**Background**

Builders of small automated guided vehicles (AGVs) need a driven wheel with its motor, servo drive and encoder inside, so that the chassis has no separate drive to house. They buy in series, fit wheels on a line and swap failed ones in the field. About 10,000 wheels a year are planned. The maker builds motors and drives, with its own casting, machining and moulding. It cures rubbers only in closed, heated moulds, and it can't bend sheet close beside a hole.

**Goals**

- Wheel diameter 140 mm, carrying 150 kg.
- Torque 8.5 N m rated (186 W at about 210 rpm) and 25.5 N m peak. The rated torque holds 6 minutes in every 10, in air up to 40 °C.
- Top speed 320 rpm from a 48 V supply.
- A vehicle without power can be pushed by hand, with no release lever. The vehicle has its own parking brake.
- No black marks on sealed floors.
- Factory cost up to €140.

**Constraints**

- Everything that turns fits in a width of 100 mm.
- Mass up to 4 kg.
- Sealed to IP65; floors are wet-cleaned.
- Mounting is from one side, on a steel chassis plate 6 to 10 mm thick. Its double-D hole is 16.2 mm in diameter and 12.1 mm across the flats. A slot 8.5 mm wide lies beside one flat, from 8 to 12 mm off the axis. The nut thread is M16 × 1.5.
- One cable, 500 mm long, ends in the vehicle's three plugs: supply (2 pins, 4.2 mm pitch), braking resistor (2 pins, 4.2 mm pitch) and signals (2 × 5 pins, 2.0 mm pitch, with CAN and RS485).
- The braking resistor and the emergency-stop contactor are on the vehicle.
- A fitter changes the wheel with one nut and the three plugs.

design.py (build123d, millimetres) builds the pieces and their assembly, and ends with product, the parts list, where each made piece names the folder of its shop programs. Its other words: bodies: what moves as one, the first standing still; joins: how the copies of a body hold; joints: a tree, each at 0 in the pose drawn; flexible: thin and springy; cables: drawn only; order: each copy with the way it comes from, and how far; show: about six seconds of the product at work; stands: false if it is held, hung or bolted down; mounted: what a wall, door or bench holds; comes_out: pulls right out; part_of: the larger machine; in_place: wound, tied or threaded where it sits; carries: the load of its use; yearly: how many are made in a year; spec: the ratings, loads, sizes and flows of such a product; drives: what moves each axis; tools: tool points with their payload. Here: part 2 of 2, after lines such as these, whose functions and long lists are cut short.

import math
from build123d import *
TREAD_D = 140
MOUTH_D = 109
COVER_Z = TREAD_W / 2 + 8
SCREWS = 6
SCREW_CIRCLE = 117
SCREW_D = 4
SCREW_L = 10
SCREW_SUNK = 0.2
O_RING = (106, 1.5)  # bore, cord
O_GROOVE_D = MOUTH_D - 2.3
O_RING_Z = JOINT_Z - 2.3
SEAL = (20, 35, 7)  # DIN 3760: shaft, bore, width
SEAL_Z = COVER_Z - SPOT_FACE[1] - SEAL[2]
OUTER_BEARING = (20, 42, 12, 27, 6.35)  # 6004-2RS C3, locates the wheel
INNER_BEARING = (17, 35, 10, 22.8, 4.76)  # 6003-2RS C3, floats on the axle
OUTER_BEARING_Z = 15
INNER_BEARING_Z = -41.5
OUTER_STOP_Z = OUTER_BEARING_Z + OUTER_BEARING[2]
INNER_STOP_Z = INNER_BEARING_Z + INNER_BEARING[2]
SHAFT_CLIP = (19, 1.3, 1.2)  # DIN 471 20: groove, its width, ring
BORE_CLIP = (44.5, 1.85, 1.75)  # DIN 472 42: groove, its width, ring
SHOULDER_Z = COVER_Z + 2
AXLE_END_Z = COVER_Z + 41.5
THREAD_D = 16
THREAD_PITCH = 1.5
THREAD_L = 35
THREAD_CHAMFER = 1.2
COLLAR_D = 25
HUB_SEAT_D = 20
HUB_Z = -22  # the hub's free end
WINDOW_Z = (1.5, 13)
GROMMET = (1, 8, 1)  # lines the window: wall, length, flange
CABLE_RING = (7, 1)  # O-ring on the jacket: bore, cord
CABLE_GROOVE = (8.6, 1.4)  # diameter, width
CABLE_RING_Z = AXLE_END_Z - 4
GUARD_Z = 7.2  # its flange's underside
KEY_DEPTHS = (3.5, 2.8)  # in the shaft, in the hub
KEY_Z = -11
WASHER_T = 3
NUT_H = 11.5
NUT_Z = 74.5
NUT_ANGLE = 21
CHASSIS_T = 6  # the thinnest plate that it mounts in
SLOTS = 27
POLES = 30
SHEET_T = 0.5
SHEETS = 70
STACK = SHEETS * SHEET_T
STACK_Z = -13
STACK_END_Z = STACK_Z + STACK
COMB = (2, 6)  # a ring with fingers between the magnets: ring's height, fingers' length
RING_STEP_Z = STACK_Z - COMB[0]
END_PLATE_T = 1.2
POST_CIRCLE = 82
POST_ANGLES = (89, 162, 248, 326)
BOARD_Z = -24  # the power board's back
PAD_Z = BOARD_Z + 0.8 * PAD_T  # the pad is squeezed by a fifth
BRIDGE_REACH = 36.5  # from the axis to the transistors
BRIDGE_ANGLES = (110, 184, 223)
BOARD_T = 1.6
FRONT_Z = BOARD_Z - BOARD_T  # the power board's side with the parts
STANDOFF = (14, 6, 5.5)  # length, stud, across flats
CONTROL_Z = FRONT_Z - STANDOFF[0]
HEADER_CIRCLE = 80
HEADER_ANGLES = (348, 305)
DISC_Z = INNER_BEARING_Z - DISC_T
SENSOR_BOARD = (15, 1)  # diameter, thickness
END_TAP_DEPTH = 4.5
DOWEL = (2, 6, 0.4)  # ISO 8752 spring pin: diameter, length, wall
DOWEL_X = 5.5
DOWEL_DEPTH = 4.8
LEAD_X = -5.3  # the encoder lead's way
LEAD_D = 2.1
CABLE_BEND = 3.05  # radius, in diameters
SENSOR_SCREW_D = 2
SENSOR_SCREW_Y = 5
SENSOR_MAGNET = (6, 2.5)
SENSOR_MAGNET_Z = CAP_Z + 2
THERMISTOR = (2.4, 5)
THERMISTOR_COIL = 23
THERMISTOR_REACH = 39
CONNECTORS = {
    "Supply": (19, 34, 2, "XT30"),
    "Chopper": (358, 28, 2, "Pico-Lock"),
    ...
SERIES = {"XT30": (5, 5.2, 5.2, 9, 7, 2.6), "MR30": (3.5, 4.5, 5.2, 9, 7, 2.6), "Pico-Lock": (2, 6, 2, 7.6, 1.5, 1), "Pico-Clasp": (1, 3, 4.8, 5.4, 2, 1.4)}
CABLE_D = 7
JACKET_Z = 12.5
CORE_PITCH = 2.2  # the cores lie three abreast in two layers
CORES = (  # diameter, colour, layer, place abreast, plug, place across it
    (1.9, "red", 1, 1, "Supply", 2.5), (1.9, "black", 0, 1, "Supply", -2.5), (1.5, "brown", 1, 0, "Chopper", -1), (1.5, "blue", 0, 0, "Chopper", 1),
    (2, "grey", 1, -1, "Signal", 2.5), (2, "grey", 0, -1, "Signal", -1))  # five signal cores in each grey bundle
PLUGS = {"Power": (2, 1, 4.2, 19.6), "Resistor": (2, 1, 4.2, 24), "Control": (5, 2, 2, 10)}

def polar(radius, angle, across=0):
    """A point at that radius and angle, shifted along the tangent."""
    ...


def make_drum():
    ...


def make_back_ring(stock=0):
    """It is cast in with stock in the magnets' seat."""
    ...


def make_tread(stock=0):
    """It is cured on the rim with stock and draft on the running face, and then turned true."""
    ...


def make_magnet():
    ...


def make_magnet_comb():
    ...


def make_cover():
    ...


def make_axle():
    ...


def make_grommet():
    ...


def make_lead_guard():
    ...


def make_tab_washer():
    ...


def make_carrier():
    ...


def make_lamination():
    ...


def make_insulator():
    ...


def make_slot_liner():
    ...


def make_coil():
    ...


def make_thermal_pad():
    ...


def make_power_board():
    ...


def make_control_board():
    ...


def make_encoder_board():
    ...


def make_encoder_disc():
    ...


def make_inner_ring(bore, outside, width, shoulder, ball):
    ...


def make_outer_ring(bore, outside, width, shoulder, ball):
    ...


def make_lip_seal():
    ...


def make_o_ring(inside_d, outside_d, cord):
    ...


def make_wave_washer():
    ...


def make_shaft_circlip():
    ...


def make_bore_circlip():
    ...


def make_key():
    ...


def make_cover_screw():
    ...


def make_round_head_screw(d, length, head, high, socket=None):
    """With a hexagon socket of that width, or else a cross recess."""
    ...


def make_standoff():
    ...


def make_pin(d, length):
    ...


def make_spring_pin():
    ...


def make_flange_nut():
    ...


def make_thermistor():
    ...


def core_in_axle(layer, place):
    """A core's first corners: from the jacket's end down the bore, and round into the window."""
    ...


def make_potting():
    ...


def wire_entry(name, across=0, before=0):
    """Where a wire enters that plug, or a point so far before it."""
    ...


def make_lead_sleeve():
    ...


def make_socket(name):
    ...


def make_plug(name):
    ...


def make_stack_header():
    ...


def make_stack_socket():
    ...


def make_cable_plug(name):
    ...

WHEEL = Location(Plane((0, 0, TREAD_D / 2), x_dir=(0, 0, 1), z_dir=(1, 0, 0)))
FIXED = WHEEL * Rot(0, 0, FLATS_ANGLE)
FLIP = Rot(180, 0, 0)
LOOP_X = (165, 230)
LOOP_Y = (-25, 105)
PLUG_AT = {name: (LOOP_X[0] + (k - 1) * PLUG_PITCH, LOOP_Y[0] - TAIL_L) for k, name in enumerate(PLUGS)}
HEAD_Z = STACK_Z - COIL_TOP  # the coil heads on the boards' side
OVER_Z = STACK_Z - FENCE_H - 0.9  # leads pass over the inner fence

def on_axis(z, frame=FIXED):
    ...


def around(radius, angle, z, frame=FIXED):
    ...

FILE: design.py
def cable(d, finish, *corners, frame=FIXED, bend=CABLE_BEND):
    """A cable along straight runs between the corners, which it rounds at that many diameters."""
    points = [(frame * Pos(*corner)).position for corner in corners]
    ways = [(b - a).normalized() for a, b in zip(points, points[1:])]
    through = [(points[0], ways[0])]
    for corner, before, after in zip(points[1:], ways, ways[1:]):
        half = math.radians(before.get_angle(after)) / 2
        run, cut = bend * d * math.tan(half), bend * d * (1 / math.cos(half) - 1)
        through += [(corner - before * run, before), (corner + (after - before).normalized() * cut, (before + after).normalized()), (corner + after * run, after)]
    through.append((points[-1], ways[-1]))
    spaced = [now for now, then in zip(through, through[1:]) if (now[0] - then[0]).length > 0.3] + through[-1:]
    return {"d": d, "finish": finish, "through": [["axle", [round(v, 3) for v in at], [round(v, 4) for v in way]] for at, way in spaced]}


def core(d, colour, layer, place, name, across):
    """One core of the main cable: out of the window, under the guard, down between two spokes and through the power board into its plug."""
    top, (_, y, level) = core_in_axle(layer, place)
    bend = CABLE_BEND * d
    return cable(d, f"{colour} plastic", top, (top[0], y, level), (COLLAR_D / 2 + GROMMET[2] + bend + layer * CORE_PITCH, y, level), wire_entry(name, across, bend + 0.4), wire_entry(name, across))


def motor_lead(d, colour, name, across, *start):
    """From the winding over the inner fence, through its notch in the carrier, and round the power board's edge into its plug."""
    turn = wire_entry(name, across, CABLE_BEND * d + 0.1)
    return cable(d, f"{colour} plastic", *start, (*turn[:2], OVER_Z), turn, wire_entry(name, across))


def phase_lead(colour, coil, pin, reach):
    """Starts on that coil and runs along the heads to the notch."""
    angle, across = CONNECTORS["Phase"][0], pin * SERIES["MR30"][0]
    return motor_lead(1.5, colour, "Phase", across, (*polar(reach, coil * 360 / SLOTS), HEAD_Z - 0.75), (*polar(reach, angle, across), OVER_Z))


def link(radius, first, last):
    """A sleeved link between two coils, lying on the heads."""
    return cable(1.2, "yellow plastic", *[(*polar(radius, k * 360 / SLOTS), HEAD_Z - 0.6) for k in range(first, last + 1)])


def tail(d, finish, name, across=0):
    """From the end of the jacket to one of the three plugs."""
    (x, y), high = PLUG_AT[name], (PLUGS[name][1] * PLUGS[name][2] + 1.4) / 2
    start = LOOP_X[0] + (x - LOOP_X[0]) / 9 + across / 3
    return cable(d, finish, (start, LOOP_Y[0], CABLE_D / 2), (start, LOOP_Y[0] - 10, CABLE_D / 2), (x + across, y + 12, high), (x + across, y, high), frame=Location())


def copies(name, count):
    return [f"{name}-{k + 1}" for k in range(count)]


if __name__ == "__main__":
    magnet, lamination, insulator, liner, coil = make_magnet(), make_lamination(), make_insulator(), make_slot_liner(), make_coil()
    comb, pad, cover_screw = make_magnet_comb(), make_thermal_pad(), make_cover_screw()
    standoff, board_screw, sensor_screw = make_standoff(), make_round_head_screw(3, 6, 5.7, 1.65, 2), make_round_head_screw(2, 6, 4, 1.6)
    header, stack_socket, shaft_circlip = make_stack_header(), make_stack_socket(), make_shaft_circlip()
    socket_at = {name: around(mouth, angle, FRONT_Z) * FLIP for name, (angle, mouth, *_) in CONNECTORS.items()}
    plug_at = {name: Pos(*place) * Rot(0, 0, -90) for name, place in PLUG_AT.items()}
    assembly = Compound(children=[
        FIXED * make_axle(),  # Axle-1
        on_axis(SHOULDER_Z) * make_tab_washer(),  # Tab washer-1
        on_axis(NUT_Z, WHEEL) * Rot(0, 0, NUT_ANGLE) * make_flange_nut(),  # Flange nut-1
        on_axis(CABLE_RING_Z) * make_o_ring(CABLE_D, CABLE_GROOVE[0], CABLE_RING[1]),  # Cable O-ring-1
        FIXED * make_potting(),  # Potting-1
        around(HUB_SEAT_D / 2 - KEY_DEPTHS[0], 0, KEY_Z) * Rot(0, 90, 0) * make_key(),  # Key-1
        around(COLLAR_D / 2, 0, sum(WINDOW_Z) / 2) * Rot(0, 90, 0) * make_grommet(),  # Grommet-1
        on_axis(GUARD_Z) * make_lead_guard(),  # Lead guard-1
        around(LEAD_X, 0, 0) * make_lead_sleeve(),  # Lead sleeve-1
        FIXED * make_carrier(),  # Carrier-1
        *[on_axis(STACK_Z + k * SHEET_T) * lamination for k in range(SHEETS)],  # Lamination
        on_axis(STACK_Z) * FLIP * insulator,  # Insulator-1
        on_axis(STACK_END_Z) * insulator,  # Insulator-2
        *[on_axis(STACK_Z - END_PLATE_T) * place * liner for place in PolarLocations(0, SLOTS, start_angle=180 / SLOTS)],  # Slot liner
        *[on_axis(STACK_Z + STACK / 2) * place * coil for place in PolarLocations(0, SLOTS)],  # Coil
        around(THERMISTOR_REACH, CONNECTORS["Thermistor"][0], HEAD_Z) * FLIP * make_thermistor(),  # Thermistor-1
        *[around(BRIDGE_REACH, angle, PAD_Z) * FLIP * pad for angle in BRIDGE_ANGLES],  # Thermal pad
        on_axis(BOARD_Z) * FLIP * make_power_board(),  # Power board-1
        socket_at["Signal"] * make_socket("Signal"),  # Signal socket-1
        socket_at["Supply"] * make_socket("Supply"),  # Supply socket-1
        socket_at["Chopper"] * make_socket("Chopper"),  # Chopper socket-1
        socket_at["Phase"] * make_socket("Phase"),  # Phase socket-1
        socket_at["Encoder"] * make_socket("Encoder"),  # Encoder socket-1
        socket_at["Thermistor"] * make_socket("Thermistor"),  # Thermistor socket-1
        socket_at["Signal"] * make_plug("Signal"),  # Signal plug-1
        socket_at["Supply"] * make_plug("Supply"),  # Supply plug-1
        socket_at["Chopper"] * make_plug("Chopper"),  # Chopper plug-1
        socket_at["Phase"] * make_plug("Phase"),  # Phase plug-1
        socket_at["Encoder"] * make_plug("Encoder"),  # Encoder plug-1
        socket_at["Thermistor"] * make_plug("Thermistor"),  # Thermistor plug-1
        *[around(HEADER_CIRCLE / 2, angle, FRONT_Z) * FLIP * header for angle in HEADER_ANGLES],  # Stack header
        *[around(POST_CIRCLE / 2, angle, FRONT_Z) * FLIP * standoff for angle in POST_ANGLES],  # Standoff
        on_axis(CONTROL_Z) * FLIP * make_control_board(),  # Control board-1
        *[around(HEADER_CIRCLE / 2, angle, CONTROL_Z) * stack_socket for angle in HEADER_ANGLES],  # Stack socket
        *[around(POST_CIRCLE / 2, angle, CONTROL_Z - BOARD_T) * FLIP * board_screw for angle in POST_ANGLES],  # Board screw
        on_axis(INNER_STOP_Z) * make_wave_washer(),  # Wave washer-1
        on_axis(INNER_BEARING_Z) * make_inner_ring(*INNER_BEARING),  # Cap bearing inner ring-1
        on_axis(OUTER_BEARING_Z) * make_inner_ring(*OUTER_BEARING),  # Cover bearing inner ring-1
        on_axis(OUTER_STOP_Z) * shaft_circlip,  # Shaft circlip-1
        on_axis(HUB_Z - SHAFT_CLIP[2]) * shaft_circlip,  # Shaft circlip-2
        around(DOWEL_X, 0, INNER_BEARING_Z + DOWEL_DEPTH - DOWEL[1]) * make_spring_pin(),  # Dowel-1
        on_axis(DISC_Z) * make_encoder_disc(),  # Encoder disc-1
        on_axis(DISC_Z) * FLIP * make_encoder_board(),  # Encoder board-1
        *[around(SENSOR_SCREW_Y, angle, DISC_Z - SENSOR_BOARD[1]) * FLIP * sensor_screw for angle in (90, 270)],  # Encoder screw
        plug_at["Power"] * make_cable_plug("Power"),  # Power plug-1
        plug_at["Resistor"] * make_cable_plug("Resistor"),  # Resistor plug-1
        plug_at["Control"] * make_cable_plug("Control"),  # Control plug-1
        WHEEL * make_drum(),  # Drum-1
        WHEEL * make_back_ring(),  # Back ring-1
        WHEEL * make_tread(),  # Tread-1
        *[on_axis(STACK_Z, WHEEL) * place * magnet for place in PolarLocations(0, POLES)],  # Magnet
        on_axis(RING_STEP_Z, WHEEL) * comb,  # Magnet comb-1
        on_axis(STACK_END_Z + COMB[0], WHEEL) * FLIP * comb,  # Magnet comb-2
        on_axis(SENSOR_MAGNET_Z, WHEEL) * make_pin(*SENSOR_MAGNET),  # Encoder magnet-1
        on_axis(INNER_BEARING_Z, WHEEL) * make_outer_ring(*INNER_BEARING),  # Cap bearing outer ring-1
        WHEEL * make_cover(),  # Cover-1
        on_axis(OUTER_BEARING_Z, WHEEL) * make_outer_ring(*OUTER_BEARING),  # Cover bearing outer ring-1
        on_axis(OUTER_BEARING_Z - BORE_CLIP[2], WHEEL) * make_bore_circlip(),  # Bore circlip-1
        on_axis(O_RING_Z, WHEEL) * make_o_ring(O_GROOVE_D, MOUTH_D, O_RING[1]),  # O-ring-1
        on_axis(SEAL_Z + SEAL[2], WHEEL) * FLIP * make_lip_seal(),  # Lip seal-1
        *[on_axis(COVER_Z - SCREW_SUNK, WHEEL) * place * cover_screw for place in PolarLocations(SCREW_CIRCLE / 2, SCREWS)],  # Cover screw
    ])

AXIS_AT = [0, 0, TREAD_D / 2]
NUT_SIDE, CAP_SIDE = [1, 0, 0], [-1, 0, 0]
KEY_SIDE = [round(v, 4) for v in Plane(FIXED).x_dir]
PLUG_SIDE = {name: Plane(around(0, sizes[0], 0)).x_dir for name, sizes in CONNECTORS.items()}
LAMINATIONS, LINERS, COILS, MAGNETS = copies("Lamination", SHEETS), copies("Slot liner", SLOTS), copies("Coil", SLOTS), copies("Magnet", POLES)

product = {
    "name": "AGV servo hub wheel, 140 mm, 48 V",
    "yearly": 10000,
    "pieces": {
        "Tread": {"folder": "tread", "material": "rubber", "finish": "#f5781e plastic"},  # polyurethane rubber
        "Drum": {"folder": "drum", "material": "aluminium A380", "finish": "black paint"},
        "Back ring": {"folder": "back_ring", "material": "mild steel S235", "finish": "steel"},
        "Cover": {"folder": "cover", "material": "aluminium A380", "finish": "#323436 paint"},
        "Axle": {"folder": "axle", "material": "alloy steel 42CrMo4", "finish": "blackened steel",
                 "threads": [{"male": True, "d": THREAD_D, "pitch": THREAD_PITCH, "from": [0, 0, AXLE_END_Z - THREAD_L], "to": [0, 0, AXLE_END_Z]},
                             *[{"male": False, "d": SENSOR_SCREW_D, "pitch": 0.4, "from": [0, y, INNER_BEARING_Z], "to": [0, y, INNER_BEARING_Z + END_TAP_DEPTH]} for y in (-SENSOR_SCREW_Y, SENSOR_SCREW_Y)]]},
        "Tab washer": {"folder": "tab_washer", "material": "sintered steel", "finish": "zinc steel"},
        "Grommet": {"folder": "grommet", "material": "rubber NBR", "finish": "black rubber"},
        "Carrier": {"folder": "carrier", "material": "aluminium A380", "finish": "aluminium"},
        "Lamination": {"folder": "lamination", "material": "electrical steel M400-50A", "finish": "steel"},
        "Insulator": {"folder": "insulator", "material": "PA6-GF30", "finish": "#e8dfb8 plastic"},
        "Magnet comb": {"folder": "magnet_comb", "material": "PA6-GF30", "finish": "black plastic"},
        "Lead guard": {"folder": "lead_guard", "material": "PA6-GF30", "finish": "black plastic"},
        "Thermal pad": {"folder": "thermal_pad", "material": "silicone", "finish": "#8fb4d8 plastic"},
        "Encoder disc": {"folder": "encoder_disc", "material": "aluminium 6061-T6", "finish": "aluminium"},
        "Power board": {"folder": "power_board", "material": "FR4", "finish": "green plastic"},
        "Control board": {"folder": "control_board", "material": "FR4", "finish": "green plastic"},
        "Encoder board": {"folder": "encoder_board", "material": "FR4", "finish": "green plastic"},
        "Coil": {"bought": "enamelled copper winding wire 0.9 mm, class F, 23 turns", "material": "copper", "finish": "copper", "grams": 12.3},
        "Slot liner": {"bought": "slot insulation, polyester laminate 0.2, class F, cut and creased", "material": "polyester", "finish": "white plastic", "grams": 0.3},
        "Magnet": {"bought": "arc magnet 35 x 9.6 x 2.5, neodymium N42SH", "material": "neodymium", "finish": "nickel", "grams": 6.2},
        "Encoder magnet": {"bought": "disc magnet 6 x 2.5, magnetised across, neodymium", "material": "neodymium", "finish": "nickel", "grams": 0.5},
        "Thermistor": {"bought": "NTC thermistor 10k, sleeved bead", "material": "epoxy", "finish": "black plastic", "grams": 0.1},
        **{f"{name} bearing {ring} ring": {"bought": f"deep-groove ball bearing {kind}", "material": "bearing steel 100Cr6", "finish": "bright steel", "grams": grams}
           for name, kind, masses in (("Cover", "6004-2RS C3, 20 x 42 x 12", (21, 48)), ("Cap", "6003-2RS C3, 17 x 35 x 10", (12, 27))) for ring, grams in zip(("inner", "outer"), masses)},
        "Wave washer": {"bought": "wave spring washer 21.6 x 17.8 x 0.3, three waves, 30 N at 1.2", "material": "spring steel", "finish": "bright steel", "grams": 0.3, "flexible": True},
        "Shaft circlip": {"bought": "shaft circlip DIN 471 20 x 1.2, groove 19 x 1.3", "material": "spring steel", "finish": "blackened spring steel", "grams": 1.3, "flexible": True},
        "Bore circlip": {"bought": "bore circlip DIN 472 42 x 1.75, groove 44.5 x 1.85", "material": "spring steel", "finish": "blackened spring steel", "grams": 5.4, "flexible": True},
        "Lip seal": {"bought": "rotary shaft seal 20 x 35 x 7, type AS, nbr", "material": "rubber", "finish": "black rubber", "grams": 10},
        "O-ring": {"bought": "ORING 106x1.5", "material": "rubber NBR"},
        "Cable O-ring": {"bought": "ORING 7x1", "material": "rubber NBR"},
        "Key": {"bought": "parallel key DIN6885 A 6 x 6 x 18, steel C45", "material": "steel C45", "finish": "bright steel", "grams": 4.7},
        "Dowel": {"bought": "slotted spring pin ISO 8752 2 x 6, heavy duty", "material": "spring steel", "finish": "blackened spring steel", "grams": 0.1},
        "Cover screw": {"bought": "countersunk screw M4 x 10, head 8, hexalobular socket T20, class 10.9", "material": "steel", "finish": "blackened steel", "grams": 1.2,
                        "threads": [{"male": True, "d": SCREW_D, "pitch": 0.7, "from": [0, 0, -2.3], "to": [0, 0, -SCREW_L]}]},
        "Board screw": {"bought": "ISO7380 M3x6"},
        "Encoder screw": {"bought": "ISO7045 M2x6", "material": "stainless steel 304"},  # not magnetic
        "Standoff": {"bought": "male-female hexagon standoff M3 x 14 + 6, 5.5 across flats, brass", "material": "brass", "finish": "brass", "grams": 3.1,
                     "threads": [{"male": True, "d": 3, "pitch": 0.5, "from": [0, 0, -0.75], "to": [0, 0, -STANDOFF[1]]},
                                 {"male": False, "d": 3, "pitch": 0.5, "from": [0, 0, STANDOFF[0]], "to": [0, 0, STANDOFF[0] - STANDOFF[1]]}]},
        "Flange nut": {"bought": "slim flange nut M16 x 1.5, 20 across flats, zinc plated", "material": "steel", "finish": "zinc steel", "grams": 16,
                       "threads": [{"male": False, "d": THREAD_D, "pitch": THREAD_PITCH, "from": [0, 0, 0], "to": [0, 0, NUT_H]}]},
        "Potting": {"bought": "polyurethane potting resin, two-part, thin-flowing, 130 C", "material": "polyurethane", "finish": "black rubber", "grams": 1.1},
        "Lead sleeve": {"bought": "silicone sleeving, 2.3 bore, 0.3 wall, 18 long", "material": "silicone", "finish": "white plastic", "grams": 0.1},
        "Stack header": {"bought": "board-to-board plug, raised, 16 pins in two rows at 2.54 mm, 3 A, 125 C", "material": "pbt, glass-filled", "finish": "black plastic", "grams": 1.4},
        "Stack socket": {"bought": "board-to-board socket, 16 contacts in two rows at 2.54 mm, 3 A, 125 C", "material": "pbt, glass-filled", "finish": "black plastic", "grams": 0.7},
        **{f"{name} {half}": {"bought": f"{series} {kind}, {rating}", "material": "nylon, tinned contacts", "finish": finish, "grams": grams}
           for name, series, rating, finish, grams in (
               ("Supply", "XT30 2-pin", "15 A, 30 A peak, 120 C", "yellow plastic", 1.1), ("Phase", "MR30 3-pin", "15 A, 30 A peak, 120 C", "yellow plastic", 1.4),
               ("Chopper", "Pico-Lock 2-pin", "6.5 A, 105 C", "black plastic", 0.1), ("Signal", "Pico-Clasp 10-pin", "1 A, 105 C", "white plastic", 0.3),
               ("Encoder", "Pico-Clasp 6-pin", "1 A, 105 C", "white plastic", 0.2), ("Thermistor", "Pico-Clasp 2-pin", "1 A, 105 C", "white plastic", 0.1))
           for half, kind in (("socket", "side-entry board socket"), ("plug", "wire plug"))},
        "Power plug": {"bought": "latching plug 2-pin, 4.2 mm pitch, high-current contacts, 20 A", "material": "nylon, tinned contacts", "finish": "white plastic", "grams": 1.2},
        "Resistor plug": {"bought": "shrouded plug 2-pin, 4.2 mm pitch, 9 A", "material": "nylon, tinned contacts", "finish": "white plastic", "grams": 1.5},
        "Control plug": {"bought": "latching plug 2 x 5, 2.0 mm pitch, 3 A", "material": "nylon, tinned contacts", "finish": "white plastic", "grams": 0.8},
    },
    "bodies": {
        "axle": ["Axle-1"],
        "wheel": ["Drum-1", "Back ring-1", "Tread-1", *MAGNETS, *copies("Magnet comb", 2), "Encoder magnet-1", "Cap bearing outer ring-1", "Cover-1",
                  "Cover bearing outer ring-1", "Bore circlip-1", "O-ring-1", "Lip seal-1", *copies("Cover screw", SCREWS)],
        "nut": ["Flange nut-1"],
    },
    # Screws and standoffs are also set with medium thread locker, the hub and the outer rings with retaining compound, and the wound core is dipped in varnish
    "joins": [
        ["Drum-1", "Back ring-1", "overmould"],  # die-cast round it
        ["Tread-1", "Drum-1", "overmould"],
        *[[magnet, "Back ring-1", "glue"] for magnet in MAGNETS],
        ["Magnet comb-1", "Back ring-1", "glue"],
        ["Magnet comb-2", "Magnet-1", "glue"],  # and on all the others
        ["Encoder magnet-1", "Drum-1", "glue"],
        ["Cover bearing outer ring-1", "Cover-1", "press"],
        ["Lip seal-1", "Cover-1", "press"],
        ["Cap bearing outer ring-1", "Drum-1", "press"],
        ["Carrier-1", "Axle-1", "press"],
        ["Dowel-1", "Axle-1", "press"],
        ["Grommet-1", "Axle-1", "press"],
        ["Lead sleeve-1", "Axle-1", "glue"],
        ["Potting-1", "Axle-1", "glue"],
        *[[sheet, "Carrier-1", "press"] for sheet in LAMINATIONS],
        *[[sheet, under, "glue"] for under, sheet in zip(LAMINATIONS, LAMINATIONS[1:])],  # bonding varnish
        *[[coil, insulator, "tie"] for coil in COILS for insulator in copies("Insulator", 2)],  # wound round tooth and end plates
        *[[coil, liner, "tie"] for coil, liner in zip(COILS, LINERS)],  # the coils on both sides of a slot hold its liner
        *[[pad, "Carrier-1", "glue"] for pad in copies("Thermal pad", 3)],  # self-adhesive on one side
        ["Thermistor-1", COILS[THERMISTOR_COIL], "glue"],
        *[[f"{name} socket-1", "Power board-1", "solder"] for name in CONNECTORS],
        *[[f"{name} plug-1", f"{name} socket-1", "press"] for name in CONNECTORS],  # held by their contacts and catches, and pulled by hand
        *[[header, "Power board-1", "solder"] for header in copies("Stack header", 2)],
        *[[socket, "Control board-1", "solder"] for socket in copies("Stack socket", 2)],
    ],
    "joints": [{"name": "spin", "type": "hinge", "on": "axle", "moves": "wheel", "at": AXIS_AT, "axis": NUT_SIDE},
               # As delivered the nut is only started on the thread; it is run down onto the vehicle's chassis plate.
               {"name": "nut", "type": "screw", "on": "axle", "moves": "nut", "at": [NUT_Z + THREAD_PITCH, 0, TREAD_D / 2], "axis": NUT_SIDE, "pitch": THREAD_PITCH, "comes_out": True,
                "range": [(z - NUT_Z) * 360 / THREAD_PITCH for z in (SHOULDER_Z + WASHER_T + CHASSIS_T, AXLE_END_Z - THREAD_CHAMFER)]}],
    # 207 turns a phase link 53 mWb when warm: 8.5 N m at 5.2 A, 25.5 at 16 A as the teeth saturate, and 19 V a phase at 320 rpm, which 48 V just meets.
    # at 0.8 W/K through air gap, shell and axle the carrier reaches 93 C at most. No part on the boards is rated under 105 C,
    # and the controller folds the current back at 100 C on the power board's thermistor or 130 C on the winding's.
    "drives": [{"joint": "spin", "by": ["Coil-1", "Magnet-1"], "rated": 8.5, "peak": 25.5, "speed": 1920, "brake": False}],
    "tools": [{"on": "Tread-1", "at": AXIS_AT, "payload_kg": 150}],
    # Rails
    #   48 V, 5.5 A rated and 18 A for seconds: from the vehicle's fuse and stop contactor, by the power plug, the red and black cores and the supply plug, to the power board.
    #     The controller's comparators switch the chopper on at 62 V and the bridges off at 68 V, without firmware. The surge diode clamps at 94 V; all on the rail bears 100 V.
    #   12 V, 0.3 A: step-down converter on the power board, for the gate drivers.
    #   3.3 V, 0.2 A: second converter on the power board, for current amplifiers and encoder, and by the stack headers for the control board.
    # Loads and inputs
    #   Motor, 5.5 A rated and 16 A peak: three half bridges on the power board, by the three phase leads and the phase plug.
    #   Braking resistor, on the vehicle: chopper on the power board, 4 A, by the chopper plug, the brown and blue cores and the resistor plug. There is no holding brake.
    #   Encoder: the controller's SPI port, by the six-core lead in the axle's groove. The board comes tested with its lead and plug, and is changed with them.
    #   Thermistors: two analogue inputs; the winding's by its twin lead, the other on the power board.
    #   CAN, RS485, digital input and output, address straps: control board, by the ten signal cores and the control plug.
    #   Stop: the vehicle's stop button commands a quick stop at the digital input, then opens the contactor in the 48 V line.
    "cables": [
        cable(CABLE_D, "black rubber", (JACKET_Z, 0, TREAD_D / 2), (190, 0, TREAD_D / 2), (LOOP_X[1], 30, CABLE_D / 2), (LOOP_X[1], LOOP_Y[1], CABLE_D / 2),
              (LOOP_X[0], LOOP_Y[1], CABLE_D / 2), (LOOP_X[0], LOOP_Y[0], CABLE_D / 2), frame=Location(), bend=4.5),  # 500 long from the axle
        tail(1.9, "red plastic", "Power", 2.1), tail(1.9, "black plastic", "Power", -2.1),
        tail(1.5, "brown plastic", "Resistor", 2.1), tail(1.5, "blue plastic", "Resistor", -2.1), tail(3, "grey plastic", "Control"),
        *[core(*sizes) for sizes in CORES],
        cable(LEAD_D, "grey plastic", (LEAD_X, 0, DISC_Z), (LEAD_X, 0, wire_entry("Encoder")[2]), wire_entry("Encoder")),
        phase_lead("yellow", 9, -1, 39), phase_lead("green", 10, 0, 44), phase_lead("blue", 13, 1, 39),
        motor_lead(1.3, "white", "Thermistor", 0, (*polar(THERMISTOR_REACH - THERMISTOR[1] / 2, CONNECTORS["Thermistor"][0]), OVER_Z)),
        *[link(radius, first, first + 7) for radius, firsts in ((42.5, (0, 18)), (44, (12, 21)), (45.5, (15, 24))) for first in firsts],  # three coils a group, three groups a phase
        link(47, 16, 33),  # star point
    ],
    "order": [
        {"put": ["Axle-1"]},
        {"put": ["Key-1", "Grommet-1"], "from": KEY_SIDE, "travel": 10},
        {"put": ["Cable O-ring-1"], "from": NUT_SIDE, "travel": 10},
        {"put": ["Potting-1"], "in_place": "poured"},  # with the cable threaded and the window up; axle, cable and inner plugs are then tested as one harness
        {"group": "stator", "steps": [
            {"group": "core", "steps": [
                {"put": LAMINATIONS[:1]},
                *[{"put": [sheet], "from": NUT_SIDE, "travel": 5} for sheet in LAMINATIONS[1:]],
                {"put": LINERS, "from": NUT_SIDE, "travel": 45},
                {"put": ["Insulator-1"], "from": CAP_SIDE, "travel": 15},
                {"put": ["Insulator-2"], "from": NUT_SIDE, "travel": 15},
                *[{"put": [coil], "in_place": "wound"} for coil in COILS],
                {"put": ["Thermistor-1"], "from": CAP_SIDE, "travel": 10}]},
            {"put": ["Carrier-1"]},
            {"put": ["@core"], "from": NUT_SIDE, "travel": 50}]},
        {"put": ["@stator"], "from": CAP_SIDE, "travel": 70},
        {"put": ["Shaft circlip-2"], "from": CAP_SIDE, "travel": 25},
        {"put": copies("Thermal pad", 3), "from": CAP_SIDE, "travel": 25},
        {"group": "power stage", "steps": [
            {"put": ["Power board-1"]},
            {"put": [f"{name} socket-1" for name in CONNECTORS], "from": CAP_SIDE, "travel": 15},
            {"put": copies("Stack header", 2), "from": CAP_SIDE, "travel": 15}]},
        {"put": ["@power stage"], "from": CAP_SIDE, "travel": 35},
        {"put": copies("Standoff", 4), "from": CAP_SIDE, "travel": 25},
        {"put": ["Dowel-1"], "from": CAP_SIDE, "travel": 15},
        {"put": ["Encoder disc-1"], "from": CAP_SIDE, "travel": 15},
        {"put": ["Encoder board-1"], "from": CAP_SIDE, "travel": 15},
        {"put": copies("Encoder screw", 2), "from": CAP_SIDE, "travel": 15},
        {"put": ["Lead sleeve-1"], "from": [-v for v in KEY_SIDE], "travel": 8},  # laid into the open groove with its lead
        *[{"put": [f"{name} plug-1"], "path": [[round(-7 * v, 3) for v in side], [-25, 0, 0]]} for name, side in PLUG_SIDE.items()],  # on the open face of the board
        {"group": "controller", "steps": [{"put": ["Control board-1"]}, {"put": copies("Stack socket", 2), "from": NUT_SIDE, "travel": 15}]},
        {"put": ["@controller"], "from": CAP_SIDE, "travel": 25},
        {"put": copies("Board screw", 4), "from": CAP_SIDE, "travel": 15},
        {"put": ["Lead guard-1"], "from": NUT_SIDE, "travel": 85},
        {"put": ["Wave washer-1"], "from": CAP_SIDE, "travel": 25},

        {"group": "rotor", "steps": [
            {"put": ["Back ring-1"]},
            {"put": ["Drum-1"], "from": CAP_SIDE, "travel": 65},
            {"put": ["Tread-1"], "in_place": "poured"},
            {"put": ["Cap bearing outer ring-1", "Cap bearing inner ring-1"], "from": NUT_SIDE, "travel": 85},
            {"put": ["Magnet comb-1"], "from": NUT_SIDE, "travel": 55},
            *[{"put": MAGNETS[pole::2], "from": NUT_SIDE, "travel": 55} for pole in range(2)],  # north poles inward, then south
            {"put": ["Magnet comb-2"], "from": NUT_SIDE, "travel": 25},  # while the glue is wet
            {"put": ["Encoder magnet-1"], "from": NUT_SIDE, "travel": 90}]},
        {"put": ["@rotor"], "from": CAP_SIDE, "travel": 90},  # on a guide, since the magnets pull hard
        {"group": "cover", "steps": [
            {"put": ["Cover-1"]},
            {"put": ["Cover bearing outer ring-1", "Cover bearing inner ring-1"], "from": CAP_SIDE, "travel": 25},
            {"put": ["Bore circlip-1"], "from": CAP_SIDE, "travel": 15},
            {"put": ["O-ring-1"], "from": CAP_SIDE, "travel": 25}]},
        {"put": ["@cover"], "from": NUT_SIDE, "travel": 75},
        {"put": copies("Cover screw", SCREWS), "from": NUT_SIDE, "travel": 15},
        {"put": ["Shaft circlip-1"], "from": NUT_SIDE, "travel": 55},
        {"put": ["Lip seal-1"], "from": NUT_SIDE, "travel": 55},
        {"put": ["Tab washer-1"], "from": NUT_SIDE, "travel": 45},
        {"put": ["Flange nut-1"], "from": NUT_SIDE, "travel": 10},
        {"put": [f"{name} plug-1" for name in PLUGS], "from": [0, -1, 0], "travel": 20},
    ],
    "show": [
        {"move": {"spin": 90}, "seconds": 1},
        {"move": {"spin": 810}, "seconds": 2.5, "steady": True},
        {"move": {"spin": 900}, "seconds": 0.7},
        {"move": {"spin": 360}, "seconds": 2},
    ],
    "carries": [{"on": ["Tread-1"], "newtons": 1500, "way": [0, 0, 1]}],
    "stands": False,
    "mounted": ["Axle-1"],
    "part_of": "automated guided vehicle",
    "spec": {"grams": 3350, "volts": 48, "watts": 186, "ip": 65, "mates": [["Axle-1", "M16x1.5"]], "loads": [{"joint": "spin", "newton_metres": 25.5}]},
}
